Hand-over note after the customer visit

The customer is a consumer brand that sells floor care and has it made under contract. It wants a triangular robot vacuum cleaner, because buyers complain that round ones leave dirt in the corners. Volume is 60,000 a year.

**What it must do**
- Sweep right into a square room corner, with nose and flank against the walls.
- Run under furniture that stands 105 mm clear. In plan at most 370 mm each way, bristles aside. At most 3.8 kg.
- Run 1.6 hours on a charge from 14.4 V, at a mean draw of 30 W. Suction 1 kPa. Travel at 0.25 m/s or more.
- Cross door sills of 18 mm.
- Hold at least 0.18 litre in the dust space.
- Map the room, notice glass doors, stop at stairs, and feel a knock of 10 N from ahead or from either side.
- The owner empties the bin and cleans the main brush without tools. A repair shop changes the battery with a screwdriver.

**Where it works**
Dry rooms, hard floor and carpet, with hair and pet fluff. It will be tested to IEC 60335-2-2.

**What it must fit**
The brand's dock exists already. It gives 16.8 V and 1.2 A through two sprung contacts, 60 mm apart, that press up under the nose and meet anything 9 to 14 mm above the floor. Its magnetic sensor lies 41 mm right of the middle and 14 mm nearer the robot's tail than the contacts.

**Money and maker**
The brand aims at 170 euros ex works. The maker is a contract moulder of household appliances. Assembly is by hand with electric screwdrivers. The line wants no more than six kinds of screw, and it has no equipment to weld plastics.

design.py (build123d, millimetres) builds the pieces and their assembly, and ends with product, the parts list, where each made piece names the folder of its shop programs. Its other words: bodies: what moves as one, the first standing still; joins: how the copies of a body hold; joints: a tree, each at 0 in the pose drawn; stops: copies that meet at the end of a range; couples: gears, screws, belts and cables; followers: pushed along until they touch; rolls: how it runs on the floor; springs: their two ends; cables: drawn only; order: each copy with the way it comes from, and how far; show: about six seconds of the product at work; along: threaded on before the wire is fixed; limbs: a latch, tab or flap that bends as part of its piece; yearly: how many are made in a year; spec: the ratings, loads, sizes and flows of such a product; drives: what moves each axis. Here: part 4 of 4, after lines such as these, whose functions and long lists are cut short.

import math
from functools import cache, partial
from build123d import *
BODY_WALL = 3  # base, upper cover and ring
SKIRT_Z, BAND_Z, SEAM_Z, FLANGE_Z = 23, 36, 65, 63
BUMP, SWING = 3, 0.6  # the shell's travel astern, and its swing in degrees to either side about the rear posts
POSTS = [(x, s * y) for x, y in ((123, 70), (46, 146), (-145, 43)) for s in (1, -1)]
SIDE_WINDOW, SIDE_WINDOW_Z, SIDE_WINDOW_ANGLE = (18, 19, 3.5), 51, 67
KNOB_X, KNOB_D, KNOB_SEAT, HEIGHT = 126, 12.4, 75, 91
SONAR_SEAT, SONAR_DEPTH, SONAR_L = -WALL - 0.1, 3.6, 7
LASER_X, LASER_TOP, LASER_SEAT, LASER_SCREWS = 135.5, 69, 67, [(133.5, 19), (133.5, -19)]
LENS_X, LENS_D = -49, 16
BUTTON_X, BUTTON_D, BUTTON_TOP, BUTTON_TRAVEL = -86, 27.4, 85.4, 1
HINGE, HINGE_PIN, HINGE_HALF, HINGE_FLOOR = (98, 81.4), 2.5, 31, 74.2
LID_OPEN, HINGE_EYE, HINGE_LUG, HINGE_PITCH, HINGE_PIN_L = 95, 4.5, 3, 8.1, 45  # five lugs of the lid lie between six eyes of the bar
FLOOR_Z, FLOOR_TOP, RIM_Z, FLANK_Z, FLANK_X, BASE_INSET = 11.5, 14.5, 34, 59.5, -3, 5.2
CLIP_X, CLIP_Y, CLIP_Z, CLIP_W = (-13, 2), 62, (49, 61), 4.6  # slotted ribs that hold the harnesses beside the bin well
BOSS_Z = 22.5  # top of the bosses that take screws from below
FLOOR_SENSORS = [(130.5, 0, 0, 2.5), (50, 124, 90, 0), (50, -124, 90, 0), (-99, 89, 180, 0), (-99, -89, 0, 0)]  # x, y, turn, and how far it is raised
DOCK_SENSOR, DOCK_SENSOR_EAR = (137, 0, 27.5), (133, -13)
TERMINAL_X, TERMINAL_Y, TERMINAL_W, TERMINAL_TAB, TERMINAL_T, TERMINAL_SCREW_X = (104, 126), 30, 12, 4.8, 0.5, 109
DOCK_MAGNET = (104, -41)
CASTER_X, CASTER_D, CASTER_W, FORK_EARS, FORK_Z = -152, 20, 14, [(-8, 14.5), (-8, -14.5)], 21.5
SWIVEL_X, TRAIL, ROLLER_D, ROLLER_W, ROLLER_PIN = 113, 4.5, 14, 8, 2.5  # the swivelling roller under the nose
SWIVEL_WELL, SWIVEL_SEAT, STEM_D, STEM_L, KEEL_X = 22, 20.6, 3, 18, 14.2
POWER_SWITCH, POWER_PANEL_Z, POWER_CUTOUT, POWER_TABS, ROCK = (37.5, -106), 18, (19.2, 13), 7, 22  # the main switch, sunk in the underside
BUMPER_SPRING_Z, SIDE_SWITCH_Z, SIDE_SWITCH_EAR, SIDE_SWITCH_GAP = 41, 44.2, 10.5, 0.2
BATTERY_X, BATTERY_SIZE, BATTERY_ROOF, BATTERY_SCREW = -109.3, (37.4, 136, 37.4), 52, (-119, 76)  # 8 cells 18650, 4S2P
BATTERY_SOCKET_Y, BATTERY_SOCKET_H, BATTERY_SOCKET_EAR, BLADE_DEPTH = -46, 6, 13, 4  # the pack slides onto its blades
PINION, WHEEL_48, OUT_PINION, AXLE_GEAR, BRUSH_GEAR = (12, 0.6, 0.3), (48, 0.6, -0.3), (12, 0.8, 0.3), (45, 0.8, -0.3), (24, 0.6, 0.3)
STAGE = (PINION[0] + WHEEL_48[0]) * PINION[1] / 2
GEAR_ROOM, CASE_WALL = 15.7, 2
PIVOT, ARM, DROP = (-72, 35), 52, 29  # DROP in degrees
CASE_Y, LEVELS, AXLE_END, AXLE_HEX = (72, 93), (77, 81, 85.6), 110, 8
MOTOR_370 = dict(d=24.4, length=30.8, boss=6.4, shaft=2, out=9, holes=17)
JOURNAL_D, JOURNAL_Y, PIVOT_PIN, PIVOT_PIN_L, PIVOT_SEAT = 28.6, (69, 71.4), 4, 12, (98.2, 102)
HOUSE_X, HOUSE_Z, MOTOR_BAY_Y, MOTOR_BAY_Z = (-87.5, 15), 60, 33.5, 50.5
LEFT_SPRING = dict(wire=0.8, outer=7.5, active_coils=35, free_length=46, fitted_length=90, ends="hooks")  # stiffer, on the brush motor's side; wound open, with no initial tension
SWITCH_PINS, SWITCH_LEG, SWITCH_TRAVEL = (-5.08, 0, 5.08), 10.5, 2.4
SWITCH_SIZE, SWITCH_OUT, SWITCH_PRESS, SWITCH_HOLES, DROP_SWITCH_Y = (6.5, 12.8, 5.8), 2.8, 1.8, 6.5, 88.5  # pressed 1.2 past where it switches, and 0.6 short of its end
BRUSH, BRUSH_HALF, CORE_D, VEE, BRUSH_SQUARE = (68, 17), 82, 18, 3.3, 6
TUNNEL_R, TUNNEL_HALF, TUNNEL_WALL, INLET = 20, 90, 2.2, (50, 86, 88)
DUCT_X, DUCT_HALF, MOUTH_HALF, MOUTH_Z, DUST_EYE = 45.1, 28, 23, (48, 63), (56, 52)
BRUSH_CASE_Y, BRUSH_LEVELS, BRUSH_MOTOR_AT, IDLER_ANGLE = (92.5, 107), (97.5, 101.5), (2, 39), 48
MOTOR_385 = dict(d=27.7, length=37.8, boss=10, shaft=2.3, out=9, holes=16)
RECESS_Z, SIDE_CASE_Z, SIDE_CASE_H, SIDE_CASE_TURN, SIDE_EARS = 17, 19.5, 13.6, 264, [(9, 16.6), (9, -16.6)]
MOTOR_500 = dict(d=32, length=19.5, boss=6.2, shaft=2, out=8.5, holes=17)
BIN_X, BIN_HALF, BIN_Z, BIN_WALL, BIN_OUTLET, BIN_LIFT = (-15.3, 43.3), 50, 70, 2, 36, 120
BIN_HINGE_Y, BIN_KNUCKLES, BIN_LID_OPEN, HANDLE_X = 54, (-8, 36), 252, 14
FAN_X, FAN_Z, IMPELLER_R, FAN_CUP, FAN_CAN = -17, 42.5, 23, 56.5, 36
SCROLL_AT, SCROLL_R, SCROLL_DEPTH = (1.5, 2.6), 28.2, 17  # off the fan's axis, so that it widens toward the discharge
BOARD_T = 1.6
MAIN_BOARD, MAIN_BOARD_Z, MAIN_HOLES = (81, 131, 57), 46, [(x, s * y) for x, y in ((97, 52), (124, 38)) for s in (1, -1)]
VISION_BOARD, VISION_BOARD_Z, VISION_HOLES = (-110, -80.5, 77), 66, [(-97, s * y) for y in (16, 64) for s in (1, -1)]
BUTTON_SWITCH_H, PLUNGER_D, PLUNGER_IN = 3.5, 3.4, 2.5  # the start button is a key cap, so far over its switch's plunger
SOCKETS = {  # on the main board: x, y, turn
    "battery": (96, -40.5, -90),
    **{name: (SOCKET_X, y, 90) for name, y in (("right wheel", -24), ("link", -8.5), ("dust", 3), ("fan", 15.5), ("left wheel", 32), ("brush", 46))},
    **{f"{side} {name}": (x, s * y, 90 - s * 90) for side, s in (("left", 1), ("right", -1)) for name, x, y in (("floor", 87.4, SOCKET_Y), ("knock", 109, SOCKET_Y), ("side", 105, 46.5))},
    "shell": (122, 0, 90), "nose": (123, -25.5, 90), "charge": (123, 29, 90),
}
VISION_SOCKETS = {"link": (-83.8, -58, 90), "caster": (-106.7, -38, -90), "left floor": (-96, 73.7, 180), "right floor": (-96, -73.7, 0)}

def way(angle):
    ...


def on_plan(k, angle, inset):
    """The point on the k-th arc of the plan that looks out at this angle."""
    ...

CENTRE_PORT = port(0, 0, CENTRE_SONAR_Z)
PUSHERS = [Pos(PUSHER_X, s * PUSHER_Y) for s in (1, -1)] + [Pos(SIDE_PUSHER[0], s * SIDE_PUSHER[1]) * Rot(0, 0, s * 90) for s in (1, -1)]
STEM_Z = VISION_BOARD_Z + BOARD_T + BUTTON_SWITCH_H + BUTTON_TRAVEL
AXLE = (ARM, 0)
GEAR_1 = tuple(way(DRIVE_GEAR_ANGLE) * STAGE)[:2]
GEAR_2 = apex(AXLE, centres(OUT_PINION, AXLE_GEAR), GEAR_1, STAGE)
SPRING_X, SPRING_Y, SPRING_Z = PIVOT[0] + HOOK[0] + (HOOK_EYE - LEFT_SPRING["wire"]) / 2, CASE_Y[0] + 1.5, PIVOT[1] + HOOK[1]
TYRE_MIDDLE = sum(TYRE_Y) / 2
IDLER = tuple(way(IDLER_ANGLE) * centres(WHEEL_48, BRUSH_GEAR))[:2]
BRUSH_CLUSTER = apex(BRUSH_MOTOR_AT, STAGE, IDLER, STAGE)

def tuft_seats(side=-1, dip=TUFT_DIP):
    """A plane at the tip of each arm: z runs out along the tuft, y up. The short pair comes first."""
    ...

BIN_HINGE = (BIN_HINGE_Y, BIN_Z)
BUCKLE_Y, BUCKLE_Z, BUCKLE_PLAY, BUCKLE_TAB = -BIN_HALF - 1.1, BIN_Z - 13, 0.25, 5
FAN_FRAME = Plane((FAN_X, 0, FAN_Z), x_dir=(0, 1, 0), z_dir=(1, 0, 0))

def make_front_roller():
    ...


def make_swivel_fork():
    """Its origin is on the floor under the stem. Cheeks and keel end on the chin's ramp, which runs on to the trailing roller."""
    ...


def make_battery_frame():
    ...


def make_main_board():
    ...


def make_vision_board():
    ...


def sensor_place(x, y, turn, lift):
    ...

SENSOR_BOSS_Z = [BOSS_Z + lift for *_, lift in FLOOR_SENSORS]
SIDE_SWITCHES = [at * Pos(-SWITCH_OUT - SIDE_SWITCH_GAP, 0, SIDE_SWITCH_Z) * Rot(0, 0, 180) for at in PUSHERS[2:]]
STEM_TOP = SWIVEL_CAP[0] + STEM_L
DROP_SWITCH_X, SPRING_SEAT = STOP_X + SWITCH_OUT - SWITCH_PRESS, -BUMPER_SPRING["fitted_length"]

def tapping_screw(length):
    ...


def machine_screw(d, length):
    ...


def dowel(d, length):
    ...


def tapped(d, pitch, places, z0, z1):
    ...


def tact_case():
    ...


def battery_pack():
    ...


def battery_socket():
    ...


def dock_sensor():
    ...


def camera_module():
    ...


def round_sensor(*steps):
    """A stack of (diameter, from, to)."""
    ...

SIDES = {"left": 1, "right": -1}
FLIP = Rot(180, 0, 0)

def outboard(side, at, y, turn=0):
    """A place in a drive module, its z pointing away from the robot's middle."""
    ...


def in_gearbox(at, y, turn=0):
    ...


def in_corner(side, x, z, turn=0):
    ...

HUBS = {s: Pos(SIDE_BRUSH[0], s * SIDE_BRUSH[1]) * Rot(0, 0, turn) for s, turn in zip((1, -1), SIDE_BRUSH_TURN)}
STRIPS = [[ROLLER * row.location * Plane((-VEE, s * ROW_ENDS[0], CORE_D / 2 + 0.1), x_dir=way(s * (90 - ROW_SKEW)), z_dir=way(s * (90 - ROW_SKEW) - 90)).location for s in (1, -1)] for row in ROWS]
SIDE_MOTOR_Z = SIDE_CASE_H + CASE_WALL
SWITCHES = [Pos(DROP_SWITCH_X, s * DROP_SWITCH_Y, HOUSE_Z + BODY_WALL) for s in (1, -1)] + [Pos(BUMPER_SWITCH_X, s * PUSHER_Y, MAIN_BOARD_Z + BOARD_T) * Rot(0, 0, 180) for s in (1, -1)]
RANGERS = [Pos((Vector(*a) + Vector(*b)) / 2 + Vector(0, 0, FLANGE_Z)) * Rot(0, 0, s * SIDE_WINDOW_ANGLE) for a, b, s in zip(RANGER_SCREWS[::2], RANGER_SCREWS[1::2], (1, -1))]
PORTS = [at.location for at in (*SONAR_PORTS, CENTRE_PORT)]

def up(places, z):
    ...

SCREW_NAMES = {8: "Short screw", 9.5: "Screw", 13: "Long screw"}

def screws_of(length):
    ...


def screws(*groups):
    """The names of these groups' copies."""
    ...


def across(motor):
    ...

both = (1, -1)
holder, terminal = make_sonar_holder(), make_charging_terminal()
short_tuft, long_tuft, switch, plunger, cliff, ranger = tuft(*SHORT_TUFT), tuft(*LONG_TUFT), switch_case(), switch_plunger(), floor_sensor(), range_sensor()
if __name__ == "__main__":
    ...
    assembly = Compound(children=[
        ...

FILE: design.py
        Pos(SWIVEL_X, 0) * make_swivel_fork(),  # Swivel fork-1
        Pos(SWIVEL_X, 0, STEM_TOP) * round_sensor((STEM_D, -STEM_L, 0), (5.5, 0, 1)),  # Swivel stem-1
        Pos(SWIVEL_X - TRAIL, 0, ROLLER_D / 2) * Rot(90, 0, 0) * make_front_roller(),  # Front roller-1
        Pos(SWIVEL_X - TRAIL, 6, ROLLER_D / 2) * Rot(90, 0, 0) * dowel(ROLLER_PIN, 12),  # Roller shaft-1
        *[sensor_place(*at) * cliff for at in FLOOR_SENSORS],  # Floor sensor
        Pos(*DOCK_SENSOR) * dock_sensor(),  # Dock sensor-1
        Pos(*DOCK_MAGNET, FLOOR_TOP - 0.5) * dowel(6, 3),  # Dock magnet-1
        *[Pos(TERMINAL_X[0], s * TERMINAL_Y, FLOOR_Z - TERMINAL_T) * terminal for s in both],  # Charging terminal
        Pos(BATTERY_X, 0, FLOOR_Z) * battery_pack(),  # Battery-1
        Pos(BATTERY_X, BATTERY_SOCKET_Y, BATTERY_ROOF) * battery_socket(),  # Battery socket-1
        Location() * make_battery_frame(),  # Battery frame-1
        Pos(0, 0, MAIN_BOARD_Z) * make_main_board(),  # Main board-1
        Pos(0, 0, VISION_BOARD_Z) * make_vision_board(),  # Vision board-1
        Pos(LENS_X, 0, VISION_BOARD_Z + BOARD_T) * camera_module(),  # Camera-1
        Pos(BUTTON_X, 0, VISION_BOARD_Z + BOARD_T) * tact_case(),  # Start switch-1
        Pos(BUTTON_X, 0) * round_sensor((PLUNGER_D, STEM_Z - 2.5, STEM_Z + PLUNGER_IN)),  # Start plunger-1
        *[outboard(s, at, CASE_Y[0] + CASE_WALL) * machine_screw(3, 5) for s in both for at in across(MOTOR_370)],  # Motor screw
        *[FAN_FRAME.location * at * machine_screw(3, 5) for at in up([(8, 0), (-8, 0)], -FAN_CUP - CASE_WALL)],  # Motor screw
        *[in_corner(s, 2 * STAGE + d, SIDE_CASE_H) * FLIP * machine_screw(2.5, 5) for s in both for _, d in across(MOTOR_500)],  # Small motor screw
        *[in_gearbox(BRUSH_MOTOR_AT, BRUSH_CASE_Y[0] + CASE_WALL) * Pos(*at) * machine_screw(2.5, 5) for at in across(MOTOR_385)],  # Small motor screw
        *[at * tapping_screw(8) for _, at in screws_of(8)],  # Short screw
        *[at * tapping_screw(9.5) for _, at in screws_of(9.5)],  # Screw
        *[at * tapping_screw(13) for _, at in screws_of(13)],  # Long screw
    ])


# ======== The product
def copies(name, *numbers):
    return [f"{name}-{k}" for k in numbers]


def ones(*names):
    return [f"{name}-1" for name in names]


def put(names, towards=None, travel=30):
    return {"put": [names] if isinstance(names, str) else names, **({"from": list(towards), "travel": travel} if towards else {})}


def group(name, *steps):
    return {"group": name, "steps": list(steps)}


def hinge(name, on, at, axis, **more):
    return {"name": name, "type": "hinge", "on": on, "moves": name, "at": list(at), "axis": list(axis), **more}


def slide(name, on, at, axis, travel, **more):
    return {"name": name, "type": "slide", "on": on, "moves": name, "at": list(at), "axis": list(axis), "range": [0, travel], **more}


def geared(follows, drive, driven_gear, driving_gear, between):
    return {"follows": follows, "drive": drive, "ratio": -driving_gear[0] / driven_gear[0], "between": between}


AHEAD, ASTERN, LEFT, RIGHT, ABOVE, BELOW = (1, 0, 0), (-1, 0, 0), (0, 1, 0), (0, -1, 0), (0, 0, 1), (0, 0, -1)
MADE = {
    ("PC-ABS V0", "black plastic"): ["Base", "Upper cover", "Battery frame", "Fan case front", "Fan case rear"],
    ("PBT-GF30", "#3c3e42 plastic"): ["Left drive case", "Right drive case", "Left drive cover", "Right drive cover", "Left wheel cover", "Right wheel cover", "Brush case"],
    ("ABS", "black plastic"): ["Sonar holder", "Wheel", "Brush housing", "Caster fork"],
    ("ABS", "#55585c plastic"): ["Side case", "Brush cover", "Brush core", "Drive cap", "Idle cap", "Bin lid", "Bin handle"],
    ("PC-ABS V0", "#f4f2f6 plastic"): ["White band"],
    ("ABS", "#f4f2f6 plastic"): ["Camera cap", "Filter frame"],
    ("PC", "#f4f2f6 plastic"): ["Lid"],
    ("ABS", "#14161c plastic"): ["Channel trim"],
    ("PC-ABS V0", "#2f3534 plastic"): ["Dark skirt"],
    ("PC-ABS V0", "#c4c4c6 paint"): ["Silver ring"],
    ("ABS", "chrome"): ["Camera bezel", "Start button"],
    ("ABS", "clear"): ["Bin"],
    ("PC", "#14161c plastic"): ["Front window", "Low window", "Left window", "Right window"],
    ("PC", "clear"): ["Receiver knob"],
    ("acrylic", "#25282c plastic"): ["Camera window"],
    ("acetal (POM)", "white plastic"): ["Motor pinion", "Brush pinion", "Second cluster", "Idler gear", "Side gear", "End block", "Hinge bar"],
    ("PA6", "#e6dfc8 plastic"): ["First cluster", "Axle gear", "Brush gear"],
    ("PA6", "#8a8d90 plastic"): ["Caster", "Front roller", "Side case cover"],
    ("acetal (POM)", "#55585c plastic"): ["Brush case cover", "Swivel fork"],
    ("TPU", "black plastic"): ["Left brush hub", "Right brush hub"],
    ("TPE", "#2b2b2b plastic"): ["Tyre"],
    ("rubber NR", "#3a3a3a rubber"): ["Brush blade", "Floor lip"],
    ("foam", "#303030 foam"): ["Duct seal", "Fan seal", "Filter seal"],
    ("brass C260", "nickel"): ["Charging terminal"],
    ("spring steel", "steel"): ["Left spring", "Right spring", "Bumper spring", "Side spring"],
    ("FR4", "green"): ["Main board", "Vision board"],
}
STEEL = 0.00785  # g per cubic mm
WHEEL_MOTOR, BRUSH_MOTOR = "DC motor 370 12 V 6 W 5600 rpm with knurled shaft and magnetic encoder", "DC motor 385 12 V 12 W 9600 rpm with knurled shaft"
SIDE_MOTOR, FAN = "DC motor 500 12 V 1.5 W 3200 rpm with knurled shaft", "brushless centrifugal fan motor 36 x 40, 14.4 V 24 W 17500 rpm with driver and two ball bearings"
LIMIT_SWITCH = "micro switch 12.8 x 6.5 x 5.8 with long-stroke plunger (switches at 0.6, travel 2.4), 30 V 0.1 A"
BOARD_SWITCH, FLANGE_SWITCH = LIMIT_SWITCH + ", right-angle pins", LIMIT_SWITCH + ", with screw flange"
MAIN_SWITCH = "snap-in rocker switch 21 x 15, single pole, 24 V DC 10 A"
TACT = "long-travel tact switch 6 x 6 (travel 1.3) with a ribbed stem for a key cap, 24 V 50 mA"  # the button holds it 0.3 in, which takes up the play


def unit(name, grams, finish="black plastic", **more):
    return {"bought": name, "grams": grams, "finish": finish, **more}


pieces = {name: {"folder": name.lower().replace(" ", "_"), "material": material, "finish": finish} for (material, finish), names in MADE.items() for name in names}
pieces |= {
    "Wheel motor": unit(WHEEL_MOTOR, 62, "zinc steel", threads=tapped(3, 0.5, across(MOTOR_370), 0, -4)),
    "Wheel rotor": unit(WHEEL_MOTOR, 2.5, "steel"),
    "Brush motor": unit(BRUSH_MOTOR, 80, "zinc steel", threads=tapped(2.5, 0.45, across(MOTOR_385), 0, -4)),
    "Brush rotor": unit(BRUSH_MOTOR, 1.5, "steel"),
    "Side motor": unit(SIDE_MOTOR, 45, "zinc steel", threads=tapped(2.5, 0.45, across(MOTOR_500), 0, -4)),
    "Side rotor": unit(SIDE_MOTOR, 0.7, "steel"),
    "Fan motor": unit(FAN, 150, "zinc steel", threads=tapped(3, 0.5, [(8, 0), (-8, 0)], -FAN_CUP, -FAN_CUP + 5)),
    "Fan impeller": unit(FAN, 15, "aluminium"),
    "Battery": unit("lithium-ion battery pack 14.4 V 3.6 Ah, 8 cells 18650 4S2P, cased and keyed, with 10 A protection board, thermistor and contacts", 400, "#2a5fb0 plastic"),
    "Battery socket": unit("blade connector for battery packs, 3 poles, 10 A", 2.5),
    "Limit switch": unit(LIMIT_SWITCH, 0.6),
    "Switch plunger": unit(LIMIT_SWITCH, 0.05, "white plastic"),
    "Bumper switch": unit(BOARD_SWITCH, 0.6),
    "Bumper plunger": unit(BOARD_SWITCH, 0.05, "white plastic"),
    "Side switch": unit(FLANGE_SWITCH, 0.8),
    "Side plunger": unit(FLANGE_SWITCH, 0.05, "white plastic"),
    "Power switch": unit(MAIN_SWITCH, 3.5, material="PA6"),
    "Power rocker": unit(MAIN_SWITCH, 0.7),
    "Swivel stem": unit(f"headed steel pin {STEM_D} x {STEM_L} with knurled end", 1.2, "steel"),
    "Light pipe": unit("light pipe 3 x 30 with head 4 x 1", 0.3, "clear", material="PC"),
    "Start switch": unit(TACT, 0.3),
    "Start plunger": unit(TACT, 0.05),
    "Camera": unit("camera module 3.3 V 0.3 W with M12 wide-angle lens", 9),
    "Laser sensor": unit("laser line range sensor 5 V 0.4 W", 14),
    "Range sensor": unit("infrared range sensor 5 V 0.1 W", 4),
    "Sonar receiver": unit("ultrasonic receiver 40 kHz, 10 mm, with potted lead", 1),
    "Sonar transmitter": unit("ultrasonic transmitter 40 kHz, 10 mm, with potted lead", 1),
    "Beacon receiver": unit("infrared receiver 38 kHz 3.3 V", 0.6, "#c9a24a plastic"),
    "Dock sensor": unit("twin infrared dock receiver 38 kHz 3.3 V", 2),
    "Floor sensor": unit("reflective infrared floor sensor 3.3 V", 3),
    "Dust eye": unit("infrared light barrier head 5 mm, 3.3 V", 0.6),
    "Caster sensor": unit("Hall sensor module 3.3 V", 1, "green"),
    "Caster magnet": {"bought": "MAGNET 4x3"},
    "Lid magnet": {"bought": "MAGNET 4x3"},
    "Dock magnet": {"bought": "MAGNET 6x3"},
    "Filter": unit("pleated nonwoven filter element 91 x 50 x 7", 6, "white felt", material="felt"),  # polyester fleece
    "Short tuft": unit("nylon bristle tuft 2.5 x 44", 0.2, "#26221f plastic", material="PA6", flexible=True),
    "Long tuft": unit("nylon bristle tuft 2.5 x 54", 0.25, "#7d7a68 plastic", material="PA6", flexible=True),
    "Bristle strip": unit("nylon strip brush 1.5 x 9.1 x 76", 1, material="PA6", flexible=True),
    "Axle bush": unit("sintered bronze bush 10 x 14 x 6", 3, "bronze", material="sintered bronze"),
    "Brush bush": unit("sintered bronze bush ISO 2795 8 x 12 x 6", 2.5, "bronze", material="sintered bronze"),
    "Drive pin": {"bought": "ISO2338 2.5x22"},
    "Gear pin": {"bought": "ISO2338 2.5x14"},
    **{name: unit(f"knurled steel pin {d} x {length}", round(STEEL * math.pi * d * d / 4 * length, 1), "steel")
       for name, d, length in (("Pivot shaft", PIVOT_PIN, PIVOT_PIN_L), ("Caster shaft", 3, 20), ("Brush pin", 3, 14), ("Hinge pin", HINGE_PIN, HINGE_PIN_L), ("Roller shaft", ROLLER_PIN, 12), ("Bin pin", 2, 45))},
    "Motor screw": {"bought": "ISO7045 M3x5"},  # both motor screws have a locking patch
    "Small motor screw": {"bought": "ISO7045 M2.5x5"},
    **{name: {"bought": f"TAPPING 2.9x{length}"} for length, name in SCREW_NAMES.items()},  # with a thread for plastics, which grips by itself
}

bodies = {
    "chassis": ["Base-1"],
    "bumper": [*ones("Silver ring", "White band", "Dark skirt", "Front window", "Low window", "Left window", "Right window", "Sonar transmitter", "Laser sensor", "Receiver knob", "Beacon receiver"),
               *copies("Sonar holder", 1, 2, 3), *copies("Sonar receiver", 1, 2), *copies("Range sensor", 1, 2), *screws("posts", "range sensors", "ring", "laser")],
    "lid": [*ones("Lid", "Camera bezel", "Camera cap", "Camera window", "Hinge pin"), *copies("Lid magnet", 1, 2)],
    "button": ones("Start button", "Start plunger"),
    "bin": ones("Bin", "Bin pin", "Filter frame", "Filter", "Filter seal"),
    "bin lid": ones("Bin lid", "Bin handle"),
    "main brush": [*ones("Brush core", "Drive cap", "Idle cap", "Brush pin", "Brush gear"), *copies("Bristle strip", 1, 2, 3, 4), *copies("Brush blade", 1, 2, 3, 4)],
    "brush idler": ["Idler gear-1"],
    "brush cluster": ["First cluster-5"],
    "brush rotor": ones("Brush rotor", "Brush pinion"),
    "fan": ["Fan impeller-1"],
    "rear caster": ones("Caster", "Caster magnet"),
    "swivel": ones("Swivel fork", "Swivel stem", "Roller shaft"),
    "front roller": ["Front roller-1"],
    "power switch": ["Power rocker-1"],
}

joins = [
    *([f"{a}-1", f"{b}-1", "glue"] for a, b in (("Channel trim", "Upper cover"), ("Front window", "White band"), ("Low window", "Dark skirt"), ("Left window", "White band"), ("Right window", "White band"),
                                               ("Receiver knob", "Silver ring"), ("Beacon receiver", "Receiver knob"), ("Camera bezel", "Lid"), ("Camera cap", "Lid"), ("Camera window", "Lid"),
                                               ("Drive cap", "Brush core"), ("Idle cap", "Brush core"), ("Floor lip", "Brush cover"), ("Duct seal", "Brush housing"), ("Fan seal", "Fan case front"),
                                               ("Bin handle", "Bin lid"), ("Filter", "Filter frame"), ("Filter seal", "Filter frame"), ("Dock magnet", "Base"), ("Caster magnet", "Caster"), ("Caster sensor", "Caster fork"))),
    *([f"{name}-{k}", "Brush core-1", "glue"] for name in ("Bristle strip", "Brush blade") for k in (1, 2, 3, 4)),
    *([f"Lid magnet-{k}", "Lid-1" if k < 3 else "Upper cover-1", "glue"] for k in (1, 2, 3, 4)),
    ["Sonar holder-3", "Front window-1", "glue"], ["Sonar transmitter-1", "Sonar holder-3", "glue"],
    ["Hinge pin-1", "Lid-1", "press"], ["Bin pin-1", "Bin-1", "press"], ["Brush pin-1", "Idle cap-1", "press"], ["Brush pinion-1", "Brush rotor-1", "press"],
    ["Brush bush-3", "Brush case-1", "press"], ["Start switch-1", "Vision board-1", "solder"], ["Start button-1", "Start plunger-1", "press"],
    ["Brush cover-1", "Base-1", "snap"], ["Power switch-1", "Base-1", "snap"],
    ["Caster shaft-1", "Caster fork-1", "press"], ["Roller shaft-1", "Swivel fork-1", "press"], ["Swivel stem-1", "Swivel fork-1", "press"],
    ["Camera-1", "Vision board-1", "solder"],  # only its sensor is soldered, and the lens holder is bonded round it
]


def on_shaft(at):
    return BRUSH[0] - at[0], BRUSH_LEVELS[1], BRUSH[1] + at[1]


joints = [
    {"name": "bumper", "type": "turn-slide", "on": "chassis", "moves": "bumper", "at": [POSTS[-1][0], 0, FLANGE_Z], "axis": list(ASTERN), "about": list(ABOVE), "range": {"slide": [0, BUMP], "turn": [-SWING, SWING]}},  # the front necks end its swing
    hinge("lid", "chassis", (HINGE[0], 0, HINGE[1]), LEFT, range=[0, LID_OPEN], holds_by="hand"),  # magnets keep it shut; open, it leans past centre on its stop
    slide("button", "chassis", (BUTTON_X, 0, BUTTON_TOP), BELOW, BUTTON_TRAVEL, holds_by=ones("Start switch", "Start plunger")),
    slide("bin", "chassis", (HANDLE_X, 0, BIN_Z), ABOVE, BIN_LIFT, after={"lid": LID_OPEN}, comes_out=True, holds_by="hand"),  # seated, it is squeezed between its two seals, and the shut lid stands over its handle
    hinge("bin lid", "bin", (HANDLE_X, *BIN_HINGE), ASTERN, range=[0, BIN_LID_OPEN], after={"lid": LID_OPEN, "bin": BIN_LIFT, "buckle": 6}, holds_by="hand"),  # the buckle keeps it shut; open, it hangs against the bin
    hinge("main brush", "chassis", (BRUSH[0], 0, BRUSH[1]), LEFT),
    *(hinge(name, "chassis", on_shaft(at), LEFT) for name, at in (("brush idler", IDLER), ("brush cluster", BRUSH_CLUSTER), ("brush rotor", BRUSH_MOTOR_AT))),
    hinge("fan", "chassis", (FAN_X - 10, 0, FAN_Z), AHEAD),
    hinge("rear caster", "chassis", (CASTER_X, 0, CASTER_D / 2), LEFT),  # on a fixed shaft, so that its sensor tells travel; it bears 1 to 2 N
    hinge("swivel", "chassis", (SWIVEL_X, 0, SWIVEL_SEAT), ABOVE),
    hinge("front roller", "swivel", (SWIVEL_X - TRAIL, 0, ROLLER_D / 2), LEFT),
    hinge("power switch", "chassis", (*POWER_SWITCH, POWER_PANEL_Z - 1), LEFT, range=[0, ROCK], holds_by=ones("Power switch", "Power rocker")),
]
couples = [
    geared("brush idler", "main brush", WHEEL_48, BRUSH_GEAR, ones("Idler gear", "Brush gear")),
    geared("brush cluster", "brush idler", PINION, WHEEL_48, ["First cluster-5", "Idler gear-1"]),
    geared("brush rotor", "brush cluster", PINION, WHEEL_48, ["Brush pinion-1", "First cluster-5"]),
]
stops = [
    {"joint": "bumper.slide", "at": 0, "between": ones("White band", "Base")}, {"joint": "bumper.slide", "at": BUMP, "between": ones("Silver ring", "Base")},
    {"joint": "lid", "at": 0, "between": ones("Lid", "Channel trim")}, {"joint": "lid", "at": LID_OPEN, "between": ones("Lid", "Hinge bar")},
    {"joint": "button", "at": 0, "between": ones("Start button", "Upper cover")}, {"joint": "button", "at": BUTTON_TRAVEL, "between": ones("Start button", "Start switch")},
    {"joint": "bin", "at": 0, "between": ones("Bin", "Base")},
    {"joint": "bin lid", "at": 0, "between": ones("Bin lid", "Bin")}, {"joint": "bin lid", "at": BIN_LID_OPEN, "between": ones("Bin lid", "Bin")},
]
# Sonar and laser slow the robot to 0.1 m/s before its bumper touches.
# Ratings after the gearing: wheels 60:1 to 83 rpm (0.3 m/s), main brush 8:1 to 1200 rpm, side brushes 16:1 to 200 rpm.
# A hexagon drives each wheel and a square each brush; their screws only keep them on.
drives = [
    {"joint": "main brush", "by": ones("Brush motor", "Brush rotor"), "rated": 0.05, "peak": 0.15, "speed": 7200},
    {"joint": "fan", "by": ones("Fan motor", "Fan impeller"), "rated": 0.009, "peak": 0.016, "speed": 105000},
]
followers, springs, units = [], [], []

for k, (n, s) in enumerate(SIDES.items(), 1):
    out, inward, Name = (0, s, 0), (0, -s, 0), n.title()
    case, cover, hub, spring = ones(f"{Name} drive case", f"{Name} drive cover", f"{Name} brush hub", f"{Name} spring")
    pins, bushes, motor_screws, tufts = copies("Drive pin", 2 * k - 1, 2 * k), copies("Axle bush", 2 * k - 1, 2 * k), copies("Motor screw", 2 * k - 1, 2 * k), [f"{t} tuft-{m}" for t in ("Short", "Long") for m in (2 * k - 1, 2 * k)]
    bodies |= {
        f"{n} arm": [case, cover, f"Wheel motor-{k}", f"Pivot shaft-{k}", *pins, *bushes, *motor_screws, *screws(f"{n} drive")],
        f"{n} wheel": [f"Wheel-{k}", f"Tyre-{k}", f"Axle gear-{k}", *screws(f"{n} wheel")],
        f"{n} second gear": [f"Second cluster-{k}"],
        f"{n} first gear": [f"First cluster-{k}"],
        f"{n} wheel rotor": [f"Wheel rotor-{k}", f"Motor pinion-{k}"],
        f"{n} side brush": [hub, f"Side gear-{k}", *tufts, screws("side brushes")[k - 1]],
        f"{n} side cluster": [f"First cluster-{k + 2}"],
        f"{n} side rotor": [f"Side rotor-{k}", f"Motor pinion-{k + 2}"],
        f"{n} drop switch": [f"Switch plunger-{k}"],
        f"{n} bumper switch": [f"Bumper plunger-{k}"],
        f"{n} side switch": [f"Side plunger-{k}"],
    }
    joins += [[a, b, "press"] for a, b in ((bushes[0], case), (bushes[1], cover), (f"Pivot shaft-{k}", cover), (f"Motor pinion-{k}", f"Wheel rotor-{k}"),
                                           (f"Motor pinion-{k + 2}", f"Side rotor-{k}"), (f"Brush bush-{k}", f"Side case-{k}"))]
    joins += [[f"Tyre-{k}", f"Wheel-{k}", "overmould"]]
    joins += [[t, hub, "glue"] for t in tufts]
    joins += [[a, b, "glue"] for a, b in ((f"Sonar holder-{k}", "White band-1"), (f"Sonar receiver-{k}", f"Sonar holder-{k}"), (f"Dust eye-{k}", "Brush housing-1"))]
    joins += [[f"Bumper switch-{k}", "Main board-1", "solder"]]
    joints += [
        hinge(f"{n} arm", "chassis", outboard(s, (0, 0), LEVELS[2]).position, LEFT, range=[0, DROP], lifted=True),
        *(hinge(f"{n} {name}", f"{n} arm", outboard(s, at, y).position, LEFT) for name, at, y in (("wheel", AXLE, TYRE_MIDDLE), ("second gear", GEAR_2, LEVELS[2]), ("first gear", GEAR_1, LEVELS[1]), ("wheel rotor", (0, 0), CASE_Y[0]))),
        *(hinge(f"{n} {name}", "chassis", in_corner(s, x, 0).position, (0, 0, -s)) for name, x in (("side brush", 0), ("side cluster", STAGE), ("side rotor", 2 * STAGE))),
        slide(f"{n} drop switch", "chassis", (SWITCHES[k - 1] * Pos(0, 0, SWITCH_SIZE[2] / 2)).position, AHEAD, SWITCH_TRAVEL),
        slide(f"{n} bumper switch", "chassis", (SWITCHES[k + 1] * Pos(0, 0, SWITCH_SIZE[2] / 2)).position, ASTERN, SWITCH_TRAVEL),
        slide(f"{n} side switch", "chassis", (SIDE_SWITCHES[k - 1] * Pos(0, 0, SWITCH_SIZE[2] / 2)).position, inward, SWITCH_TRAVEL),
    ]
    couples += [
        geared(f"{n} second gear", f"{n} wheel", OUT_PINION, AXLE_GEAR, [f"Second cluster-{k}", f"Axle gear-{k}"]),
        geared(f"{n} first gear", f"{n} second gear", PINION, WHEEL_48, [f"First cluster-{k}", f"Second cluster-{k}"]),
        geared(f"{n} wheel rotor", f"{n} first gear", PINION, WHEEL_48, [f"Motor pinion-{k}", f"First cluster-{k}"]),
        geared(f"{n} side cluster", f"{n} side brush", PINION, WHEEL_48, [f"First cluster-{k + 2}", f"Side gear-{k}"]),
        geared(f"{n} side rotor", f"{n} side cluster", PINION, WHEEL_48, [f"Motor pinion-{k + 2}", f"First cluster-{k + 2}"]),
    ]
    stops += [{"joint": f"{n} arm", "at": at, "between": [case, "Base-1"]} for at in (0, DROP)]
    drives += [
        {"joint": f"{n} wheel", "by": [f"Wheel motor-{k}", f"Wheel rotor-{k}"], "rated": 0.12, "peak": 0.5, "speed": 500},
        {"joint": f"{n} side brush", "by": [f"Side motor-{k}", f"Side rotor-{k}"], "rated": 0.02, "peak": 0.08, "speed": 1200},
    ]
    followers += [{"joint": f"{n} drop switch", "between": [f"Switch plunger-{k}", case], "toward": -1}]
    followers += [{"joint": f"{n} {name.lower()} switch", "between": [f"{name} plunger-{k}", "White band-1"], "toward": -1} for name in ("Bumper", "Side")]
    springs += [
        {"copy": spring, "from": [f"{n} arm", [SPRING_X, s * SPRING_Y, SPRING_Z]], "to": ["chassis", [SPRING_X + LEFT_SPRING["fitted_length"], s * SPRING_Y, SPRING_Z]]},
        *({"copy": f"{name} spring-{k}", "from": ["chassis", list((at * Pos(SPRING_SEAT, 0, BUMPER_SPRING_Z)).position)], "to": ["bumper", list((at * Pos(0, 0, BUMPER_SPRING_Z)).position)]}
          for name, at in zip(("Bumper", "Side"), PUSHERS[k - 1::2])),
    ]
    units += [
        group(f"{n} drive cover", put(cover), put(bushes[1], inward, 10), put(f"Pivot shaft-{k}", out, 20)),
        group(f"{n} tyred wheel", put(f"Wheel-{k}"), put(f"Tyre-{k}", out, 22)),
        group(f"{n} drive", put(case), put([*pins, bushes[0]], out, 25), put([f"Wheel motor-{k}", f"Wheel rotor-{k}"], inward, 40), put(motor_screws, out), put(f"Motor pinion-{k}", out), put(f"First cluster-{k}", out),
              put(f"Second cluster-{k}", out), put(f"Axle gear-{k}", out), put(f"@{n} drive cover", out), put(screws(f"{n} drive"), out), put(f"@{n} tyred wheel", out), put(screws(f"{n} wheel"), out)),
        group(f"{n} side motor", put(f"Side case cover-{k}"), put([f"Side motor-{k}", f"Side rotor-{k}"], ABOVE, 15), put(copies("Small motor screw", 2 * k - 1, 2 * k), BELOW, 15), put(f"Motor pinion-{k + 2}", BELOW, 15)),
        group(f"{n} side drive", put(f"Side case-{k}"), put(f"Brush bush-{k}", ABOVE, 20), put(f"Gear pin-{k}", ABOVE, 20), put(f"Side gear-{k}", ABOVE), put(f"First cluster-{k + 2}", ABOVE), put(f"@{n} side motor", ABOVE), put(screws(f"{n} side gearbox"), ABOVE)),
        group(f"{n} tufted hub", put(hub), *(put(t, tuple((HUBS[s] * at.location).z_axis.direction), 8) for t, at in zip(tufts, tuft_seats(s)))),
    ]


def inward_of(at):
    return tuple(-at.z_axis.direction)


order = [
    group("magnet caster", put("Caster-1"), put("Caster magnet-1", LEFT, 8)),
    group("rear caster", put("Caster fork-1"), put("@magnet caster", BELOW, 20), put("Caster shaft-1", LEFT, 22)),
    group("swivel", put("Swivel fork-1"), put("Front roller-1", BELOW, 16), put("Roller shaft-1", LEFT, 15)),
    *units,
    group("brush drive", put("Brush case-1"), put(["Brush bush-3", "Gear pin-3", "Gear pin-4"], LEFT, 20), put(ones("Brush motor", "Brush rotor"), RIGHT, 15), put(copies("Small motor screw", 5, 6), LEFT), put("Brush pinion-1", LEFT),
          put("First cluster-5", LEFT), put("Idler gear-1", LEFT), put("Brush gear-1", LEFT), put("Brush case cover-1", LEFT), put(screws("brush gearbox"), LEFT)),
    group("brush unit", put("Brush housing-1"), put("Duct seal-1", ASTERN, 8), put("Dust eye-1", LEFT, 6), put("Dust eye-2", RIGHT, 6), put("@brush drive", LEFT, 50), put(screws("brush drive"), RIGHT, 10)),
    group("fan unit", put("Fan case rear-1"), put(ones("Fan motor", "Fan impeller"), AHEAD), put(copies("Motor screw", 5, 6), ASTERN, 10), put("Fan case front-1", AHEAD), put(screws("fan case"), ASTERN), put("Fan seal-1", AHEAD, 8)),
    group("main electronics", put("Main board-1"), *(put([f"Bumper switch-{k}", f"Bumper plunger-{k}"], ABOVE, 10) for k in (1, 2))),
    group("vision electronics", put("Vision board-1"), put("Camera-1", ABOVE, 10), put(ones("Start switch", "Start plunger"), ABOVE, 10)),
    group("filter", put("Filter frame-1"), put("Filter-1", AHEAD, 12), put("Filter seal-1", ASTERN, 8)),
    group("bin top", put("Bin lid-1"), put("Bin handle-1", ABOVE, 10)),
    group("dust bin", put("Bin-1"), put("@filter", ABOVE, 60), {"put": ["@bin top"], "from": list(ABOVE), "travel": 30}, put("Bin pin-1", AHEAD, 50)),
    group("lid unit", put("Lid-1"), put("Camera bezel-1", ABOVE, 5), put("Camera cap-1", ABOVE, 5), put("Camera window-1", ABOVE, 5), put(copies("Lid magnet", 1, 2), BELOW, 6), put("Hinge bar-1", BELOW, 12), put("Hinge pin-1", LEFT, 55)),
    group("top", put("Upper cover-1"), put(copies("Lid magnet", 3, 4), ABOVE, 6), put("Light pipe-1", ABOVE, 35), put("Channel trim-1", ABOVE, 10), put("@lid unit", ABOVE, 15), put(screws("hinge"), BELOW, 15)),
    group("ring", put("Silver ring-1"), put("Receiver knob-1", BELOW, 20), put("Beacon receiver-1", BELOW, 15)),
    *(group(f"sonar {k}", put(f"Sonar holder-{k}"), put(name, inward_of(at), 10)) for k, (name, at) in enumerate(zip(("Sonar receiver-1", "Sonar receiver-2", "Sonar transmitter-1"), PORTS), 1)),
    group("shell", put("White band-1"), put("Front window-1", CENTRE_PORT.y_dir), put("Left window-1", RIGHT, 6), put("Right window-1", LEFT, 6),
          put("@ring", ABOVE, 30), put(screws("ring"), BELOW, 15), put("Laser sensor-1", BELOW, 45), put(screws("laser"), BELOW, 15),
          *(put(f"Range sensor-{k}", tuple(-at.x_axis.direction), 20) for k, at in enumerate(RANGERS, 1)), put(screws("range sensors"), BELOW, 15), *(put(f"@sonar {k}", inward_of(at), 6) for k, at in enumerate(PORTS, 1))),
    group("skirt", put("Dark skirt-1"), put("Low window-1", ABOVE, 15)),
    group("roller", put("Brush core-1"), *(put(f"{name}-{2 * r + m}", tuple(at.y_axis.direction), 8) for name, rows in (("Bristle strip", STRIPS[::2]), ("Brush blade", STRIPS[1::2])) for r, row in enumerate(rows) for m, at in enumerate(row, 1)),
          put("Drive cap-1", LEFT, 10), put("Idle cap-1", RIGHT, 10), put("Brush pin-1", RIGHT, 10), put("End block-1", RIGHT, 10)),
    group("inlet frame", put("Brush cover-1"), put("Floor lip-1", BELOW, 10)),
    put("Base-1"),
    put([*copies("Floor sensor", 1, 2, 3, 4, 5), "Dock magnet-1"], ABOVE, 60), put("Dock sensor-1", ABOVE, 30), put(screws("floor sensors"), ABOVE, 60),
    put(copies("Charging terminal", 1, 2), BELOW, 15), put(screws("terminals"), BELOW, 15),
    put("@rear caster", BELOW, 20), put(screws("fork"), BELOW, 15), put("Caster sensor-1", ABOVE, 50),
    put("@swivel", BELOW, 15), put("Swivel stem-1", ABOVE, 25), put(ones("Power switch", "Power rocker"), BELOW, 30),
    put("@brush unit", ABOVE, 70), put(screws("brush housing"), BELOW, 15),
    *(put(f"@{n} side drive", ABOVE, 60) for n in SIDES), put(screws("side drives"), BELOW, 15),
    put("@fan unit", ABOVE, 65), put(screws("fan feet"), ABOVE, 60),
    *(put(f"@{n} drive", BELOW, 65) for n in SIDES), put(ones("Left wheel cover", "Right wheel cover"), BELOW, 30), put(screws("wheel covers"), BELOW, 15),
    put(ones("Left spring", "Right spring"), ABOVE, 15), *(put([f"Limit switch-{k}", f"Switch plunger-{k}"], ABOVE, 15) for k in (1, 2)),
    put(copies("Bumper spring", 1, 2) + copies("Side spring", 1, 2), ABOVE, 30), *(put([f"Side switch-{k}", f"Side plunger-{k}"], ABOVE, 25) for k in (1, 2)), put(screws("side switches"), ABOVE),
    put("@main electronics", ABOVE, 35), put(screws("main board"), ABOVE),
    put("Battery socket-1", ABOVE, 20), put(screws("battery socket"), ABOVE),
    put("@vision electronics", ABOVE, 15), put(screws("vision board"), ABOVE), put("Start button-1", ABOVE, 15),
    # The chassis' harnesses are plugged in here
    put("@dust bin", ABOVE, 65), put("@top", ABOVE, 35), put(screws("upper cover"), BELOW, 70),
    # The shell's leads share one plug: while the shell is held up, it is pressed straight down through the notch in the upper cover
    put("@shell", ABOVE, 60), put("@skirt", BELOW, 55), put(screws("posts"), BELOW, 60),
    {"put": ["@roller"], "path": [[0, -5, 0], [0, 0, -40]]}, put("@inlet frame", BELOW, 20),
    *(put(f"@{n} tufted hub", BELOW, 10) for n in SIDES), put(screws("side brushes"), BELOW, 15),
    put("Battery-1", BELOW, 45), put("Battery frame-1", BELOW, 10), put(screws("battery"), BELOW, 15),
]

BEND = 3.5  # a cable's bend radius, in diameters
RED, BLACK, GREY, WHITE, BLUE, YELLOW = (f"{colour} plastic" for colour in ("red", "black", "grey", "white", "blue", "yellow"))


def cable(d, finish, *corners, on="chassis", held=0):
    """A cable from corner to corner, each rounded. If it starts on a moving body, so many bends are held there, and the next hangs free."""
    corners, r = [Vector(*p) for p in corners], BEND * d
    ways = [(b - a).normalized() for a, b in zip(corners, corners[1:])]
    points = [(on, corners[0], ways[0])]
    for k, (at, u, v) in enumerate(zip(corners[1:], ways, ways[1:])):
        half = math.radians(u.get_angle(v)) / 2
        bend = [(at - u * r * math.tan(half), u), (at + (v - u) * r * math.tan(half / 2) / (2 * math.cos(half)), (u + v).normalized()), (at + v * r * math.tan(half), v)]
        if k == held and on != "chassis":
            bend = [(at + v * max(r * math.tan(half), min((at - points[-1][1]).length, (corners[k + 2] - at).length / 2)), v)]
        for p, along in bend:
            if min((p - points[-1][1]).length, (p - corners[-1]).length) > 1:
                points.append((on if k < held else "chassis", p, along))
    return {"d": d, "finish": finish, "through": [[body, [round(c, 2) for c in p], [round(c, 3) for c in u]] for body, p, u in (*points, ("chassis", corners[-1], ways[-1]))]}


def clipped(side, z):
    return (CLIP_X[0] - 10, side * CLIP_Y, z), (CLIP_X[1] + 10, side * CLIP_Y, z)


def rising(start, z):
    return start, (*start[:2], z)


def into(socket, along, z):
    """Down from this height into a socket of the main board, so far along its row of pins."""
    x, y, turn = SOCKETS[socket]
    return rising(tuple(Vector(x, y, MAIN_BOARD_Z + BOARD_T + 2) + way(turn) * along), z)[::-1]


def switch_pin(side, k):
    return DROP_SWITCH_X + SWITCH_SIZE[0] + 2.5, side * (DROP_SWITCH_Y + SWITCH_PINS[k]), HOUSE_Z + BODY_WALL + SWITCH_SIZE[2] / 2


def vision_pin(socket):
    return *VISION_SOCKETS[socket][:2], VISION_BOARD_Z + BOARD_T + 2.1


def power_tab(end, z):
    return rising((POWER_SWITCH[0] + end * POWER_TABS / 2, POWER_SWITCH[1], POWER_PANEL_Z + 17.5), z)


def sonar_lead(at):
    return tuple((at * Pos(0, 3.9, -SONAR_DEPTH - SONAR_L - 1.5)).position)


def either_side(name, s):
    """The leads that the left and the right have alike. Those of the shell lie on the band's flange, and loop over the main board to their plug."""
    k, loop = (1 - s) // 2, SEAM_Z + 1.2
    here = lambda *points: [(x, s * y, z) for x, y, z in points]
    along = lambda arc, inset, z, *angles: here(*((*on_plan(arc, a, inset), z) for a in angles))
    tab = lambda end: tuple((in_corner(s, 2 * STAGE, SIDE_MOTOR_Z + MOTOR_500["length"] + 2.7) * Pos(0, s * end * 7.8)).position)
    knock = lambda pin: [tuple((SIDE_SWITCHES[k] * Pos(SWITCH_SIZE[0] + out, s * SWITCH_PINS[pin], SWITCH_SIZE[2] / 2)).position) for out in (2.5, 9)]
    return [
        cable(1.2, WHITE, switch_pin(s, 0), *here((24, 83, 66), (41, 66, 68), (60, 46, 68)), *into(f"{name} wheel", 5, 66)),  # drop switch, contact
        cable(1.2, BLACK, switch_pin(s, 2), *here((-36, 88, 67), (24, 86, 69), (66, 46, 71)), *into(f"{name} wheel", 7, 69)),  # drop switch, common
        cable(1.2, RED, *rising(tab(-1), 63), *here((91, 66, 63), (94, 50, 62)), *into(f"{name} side", -s, 62)),  # side motor +
        cable(1.2, BLACK, *rising(tab(1), 65), *here((113, 64, 64)), *into(f"{name} side", s, 62)),  # side motor -
        cable(1.1, WHITE, *knock(0), *here((60, 124, 50), (88, 120, 58), (101, 96, 60), (108, 68, 60)), *into(f"{name} knock", -0.75 * s, 60)),  # side switch, contact
        cable(1.1, BLACK, *knock(2), *here((60, 126.5, 50), (89, 122.5, 58), (103, 96, 60), (110, 68, 60)), *into(f"{name} knock", 0.75 * s, 60)),  # side switch, common
        cable(2, GREY, *rising((54, s * 124, BOSS_Z + 2), 30), *here((82, 115, 52), (88, 99, 60), (87, 72, 60)), *into(f"{name} floor", 0, 59)),  # front floor sensor
        cable(2, GREY, *rising((-99, s * 89, BOSS_Z + 2), 69.7), vision_pin(f"{name} floor")),  # rear floor sensor
        cable(1.6, WHITE, *along(1, 13.6, 55, SIDE_WINDOW_ANGLE), *along(1, 21, 56, 66), *along(1, 18, 66.8, 52), *along(1, 5.5, loop, 38), *along(0, 5.5, loop, 25, 19, 14, 9),
              *here((96.5, 40, loop), (96.5, 7, loop)), *into("shell", 7 * s, loop), on="bumper", held=6),  # range sensor
        cable(1.4, BLUE, sonar_lead(PORTS[k]), *along(0, 15, 62, 24.3), *along(0, 14, 68, 22.4), *along(0, 8.3, loop, 20, 14.5, 9.8),
              *here((94, 42.5, loop), (94, 5, loop)), *into("shell", 5 * s, loop), on="bumper", held=4),  # sonar receiver
    ]


# Rails and drivers
#   VBAT 14.4 V 8.3 A, from the battery through its protection board, the main switch, the VH plug (10 A each) and a 10 A fuse
#   VM 14.4 V 7.7 A, from VBAT through a 45 A, 9 milliohm MOSFET: all motors at their limits together, those for 12 V at 80% duty at most.
#      The controller opens it at the start button or a dropped wheel, and it falls open when the watchdog resets the controller
#   VSYS 14.4 V 0.6 A, by a diode each from VBAT and from the dock (16.8 V 1.2 A), so that the dock starts a robot whose pack is flat.
#      It charges the pack through a MOSFET; a resistor beside that wakes the pack's protection board
#   +5V 1.5 A, from VSYS by a TPS5430: laser, range sensors and the vision board.
#      The start button or the dock turns it on and the controller holds it on; idle or at 12 V it lets go, and the robot draws under 0.1 mA
#   +3V3 0.5 A on each board, from +5V by an AMS1117: controllers, encoders, camera and the other sensors
# Drivers and inputs, on the socket of the same name:
#   wheel motors: a DRV8870 each, limited to 1.5 A; their encoders and the drop switches go to timer and port pins
#   main brush: a DRV8870, limited to 2.2 A, on a 3 A plug, its current read back
#   side brushes: a MOSFET, a diode and a 0.16 A resettable fuse each; their currents are read back, and a stall (0.4 A) stops them
#   fan: its own driver on VM, 1.7 A, with a PWM input and a speed output; slowed to 15500 rpm on hard floor, which the main brush's current tells
#   floor and dust sensors: analogue inputs; dock receiver and side switches ("knock"): port pins; the bumper's front switches are soldered to the main board
#   on "shell": range sensors, analogue inputs; sonar receivers, an amplifier each; sonar transmitter, two timer outputs; laser, a serial port; beacon receiver, a port pin
#   camera, start switch, rear floor sensors and caster sensor: the vision board, which the link joins to the main board
# A cable to a sensor, an encoder or a board is a bundle of cores in a sleeve, and each ends in a keyed plug, which is left undrawn
cables = [
    cable(2.6, BLACK, (BATTERY_X + 4, BATTERY_SOCKET_Y + 2.5, BATTERY_ROOF + 3.5), (-88, -43.5, 55.5), (-70, -53, 55.5), (-48, -62, 55.5), *clipped(-1, 50.5), (39, -58, 49), (65, -42.5, 52), (MAIN_BOARD[0] + 2, -42.5, 52)),  # battery -, 18 AWG, and thermistor
    cable(1.9, RED, (BATTERY_X + 4, BATTERY_SOCKET_Y - 5, BATTERY_ROOF + 3.5), (-90, -51, 55.5), (-72, -57, 55.5), (-48, -65, 57), *clipped(-1, 52.8), (28, -65, 53), *power_tab(-1, 50)[::-1]),  # battery + to the main switch, 18 AWG
    cable(1.9, RED, *power_tab(1, 45), (47, -58, 45), (66, -38, 47), (74, -36.5, 52), (MAIN_BOARD[0] + 2, -36.5, 52)),  # main switch to the main board, 18 AWG
    cable(3, BLACK, *rising((PIVOT[0] + 1, -38, 45), 57), (-43, -53, 58), *clipped(-1, 55.3), (39, -53, 56), (73, -37, 62), *into("right wheel", -3, 58), on="right arm"),  # right wheel motor and encoder
    cable(3, BLACK, *rising((PIVOT[0] + 1, 38, 45), 55), (-52, 50, 58), *clipped(1, 54.2), (35, 55, 53), (59, 44, 58), *into("left wheel", -3, 62), on="left arm"),  # left wheel motor and encoder
    cable(3, GREY, vision_pin("link"), (-58, -58, 69.7), *clipped(-1, 58.5), (44, -51, 62), (73, -25, 62), *into("link", 0, 59)),  # link to the vision board
    cable(2.4, BLUE, (FAN_X - FAN_CUP, 2.5, FAN_Z + 10), (-88, 2, 54), (-79, 17, 59), (-58, 24, 60), (-36, 38, 54), (-30, 49, 51), *clipped(1, 50.8), (40, 54, 50), (62, 39, 52), (73, 32, 53), *into("fan", -2, 64)),  # fan supply, 2 x 24 AWG
    cable(1.6, WHITE, (FAN_X - FAN_CUP, -2, FAN_Z + 10), (-88, -4, 54), (-81, 12, 61), (-66, 23, 64), (-37, 38, 61), (-30, 49, 58), *clipped(1, 57.2), (43, 58, 59), (57, 42, 62), (75, 30, 61), *into("fan", 2, 61)),  # fan PWM and speed, 2 x 28 AWG
    cable(1.5, YELLOW, (DUST_EYE[0], DUCT_HALF + 5.5, DUST_EYE[1]), (60, 38, 53), (71, 30, 55), (78, 15, 55), *into("dust", 2, 55)),  # dust sensor, emitter
    cable(1.5, YELLOW, (DUST_EYE[0], -DUCT_HALF - 5.5, DUST_EYE[1]), (56, -40, 53), (68, -37, 58), (76, -30, 58), (77, -3, 58), *into("dust", -2, 58)),  # dust sensor, receiver
    cable(1.4, RED, (58.2, 52, 56), (58.2, 46, 56), (74, 43, 62), *into("brush", -1.25, 62)),  # brush motor +
    cable(1.4, BLACK, (73.8, 52, 56), (76, 49, 60), *into("brush", 1.25, 60)),  # brush motor -
    *(lead for n, s in SIDES.items() for lead in either_side(n, s)),
    cable(1.8, GREY, *rising((CASTER_X, 0, FORK_Z + 7), 58), (-126, -12, 60), (-124, -38, 69.7), vision_pin("caster")),  # caster sensor
    cable(1.6, RED, (LASER_X - 6, -11, 63.5), (116, -13, 63.5), (104, -30, 63.5), (90, -22, 63.5), (98, -3, 63.5), *into("shell", -3, 63.5), on="bumper"),  # laser sensor, supply pair
    cable(1.6, WHITE, (LASER_X - 6, -11, 61.3), (116, -13, 61.3), (104, -30, 61.3), (90, -22, 61.3), (98, -4, 61.3), *into("shell", -1, 61.3), on="bumper"),  # laser sensor, serial pair
    cable(1.2, YELLOW, *rising((KNOB_X, 0, KNOB_SEAT - 3.5), 66), (124, 16, 63.5), (104, 30, 63.5), (90, 22, 63.5), (98, 3, 63.5), *into("shell", 3, 63.5), on="bumper", held=1),  # beacon receiver
    cable(1.2, BLUE, *rising(sonar_lead(PORTS[2]), 58.3), (132, 18, 58.3), (104, 26, 61.3), (90, 20, 61.3), (98, 4, 61.3), *into("shell", 1, 61.3), on="bumper", held=1),  # sonar transmitter
    cable(2, GREY, *rising((FLOOR_SENSORS[0][0], -4, SENSOR_BOSS_Z[0] + 2), 33), (136, -22, 47), (137, -26, 58), *into("nose", -3, 56)),  # nose floor sensor
    cable(2, WHITE, *rising((137, -4, DOCK_SENSOR[2] + 6.5), 42), (138, -20, 44), (138, -23, 61), *into("nose", 3, 61)),  # dock sensor
    cable(1.6, RED, *rising((TERMINAL_X[1], TERMINAL_Y, FLOOR_Z + 8), 30), (135.5, 30, 40), (135.5, 30, 61), *into("charge", 1, 61)),  # charging terminal +
    cable(1.6, BLACK, *rising((TERMINAL_X[1], -TERMINAL_Y, FLOOR_Z + 8), 30), (120, -14, 41), (124, 16, 41), (135.5, 27, 42), (135.5, 27, 61), *into("charge", -1, 61)),  # charging terminal -
]

RUN = 240
product = {
    "name": "Triangular robot vacuum cleaner",
    "yearly": 60000,
    "pieces": pieces,
    "bodies": bodies,
    "joins": joins,
    "joints": joints,
    "stops": stops,
    "couples": couples,
    "followers": followers,
    "springs": springs,
    "drives": drives,
    "limbs": [{"name": "buckle", "of": "Bin lid-1", "box": [[HANDLE_X - 7, -BIN_HALF - 4, BUCKLE_Z - BUCKLE_TAB - 0.5], [HANDLE_X + 7, -BIN_HALF, BIN_Z - 0.2]], "at": [HANDLE_X, -BIN_HALF - 1.9, BIN_Z], "axis": list(ASTERN), "range": [0, 6]}],
    "rolls": {"along": list(AHEAD), "wheels": [["left wheel", "Tyre-1"], ["right wheel", "Tyre-2"], ["rear caster", "Caster-1"], ["front roller", "Front roller-1"]]},
    "cables": cables,
    "order": order,
    "show": [
        {"move": {"button": BUTTON_TRAVEL}, "seconds": 0.3},
        {"move": {"button": 0}, "light": True, "seconds": 0.2},
        {"move": {"roll": RUN, "left side brush": 720, "right side brush": 720, "main brush": 2160, "fan": 5400}, "seconds": 2.2, "steady": True},
        {"move": {"bumper.turn": SWING}, "seconds": 0.15},
        {"move": {"bumper.turn": 0}, "seconds": 0.15},
        {"move": {"bumper.slide": BUMP}, "seconds": 0.2},
        {"move": {"roll": RUN / 2, "bumper.slide": 0, "swivel": 180, "left side brush": 1080, "right side brush": 1080, "main brush": 3240, "fan": 8280}, "seconds": 1.1, "steady": True},
        {"move": {"lid": LID_OPEN}, "seconds": 1},
        {"move": {"bin": BIN_LIFT}, "seconds": 1},
    ],
    "spec": {"size": [None, None, 92], "grams": 3340, "volts": 14.4, "watts": 30, "run_hours": 1.6,
             "flows": [{"of": "air", "bar": 0.01, "in": [DUST_EYE[0], 0, BRUSH[1] + TUNNEL_R + 4], "out": [FAN_X - SCROLL_DEPTH / 2, -32, FAN_Z + SCROLL_R / 2], "bore": 5}]},  # suction
}
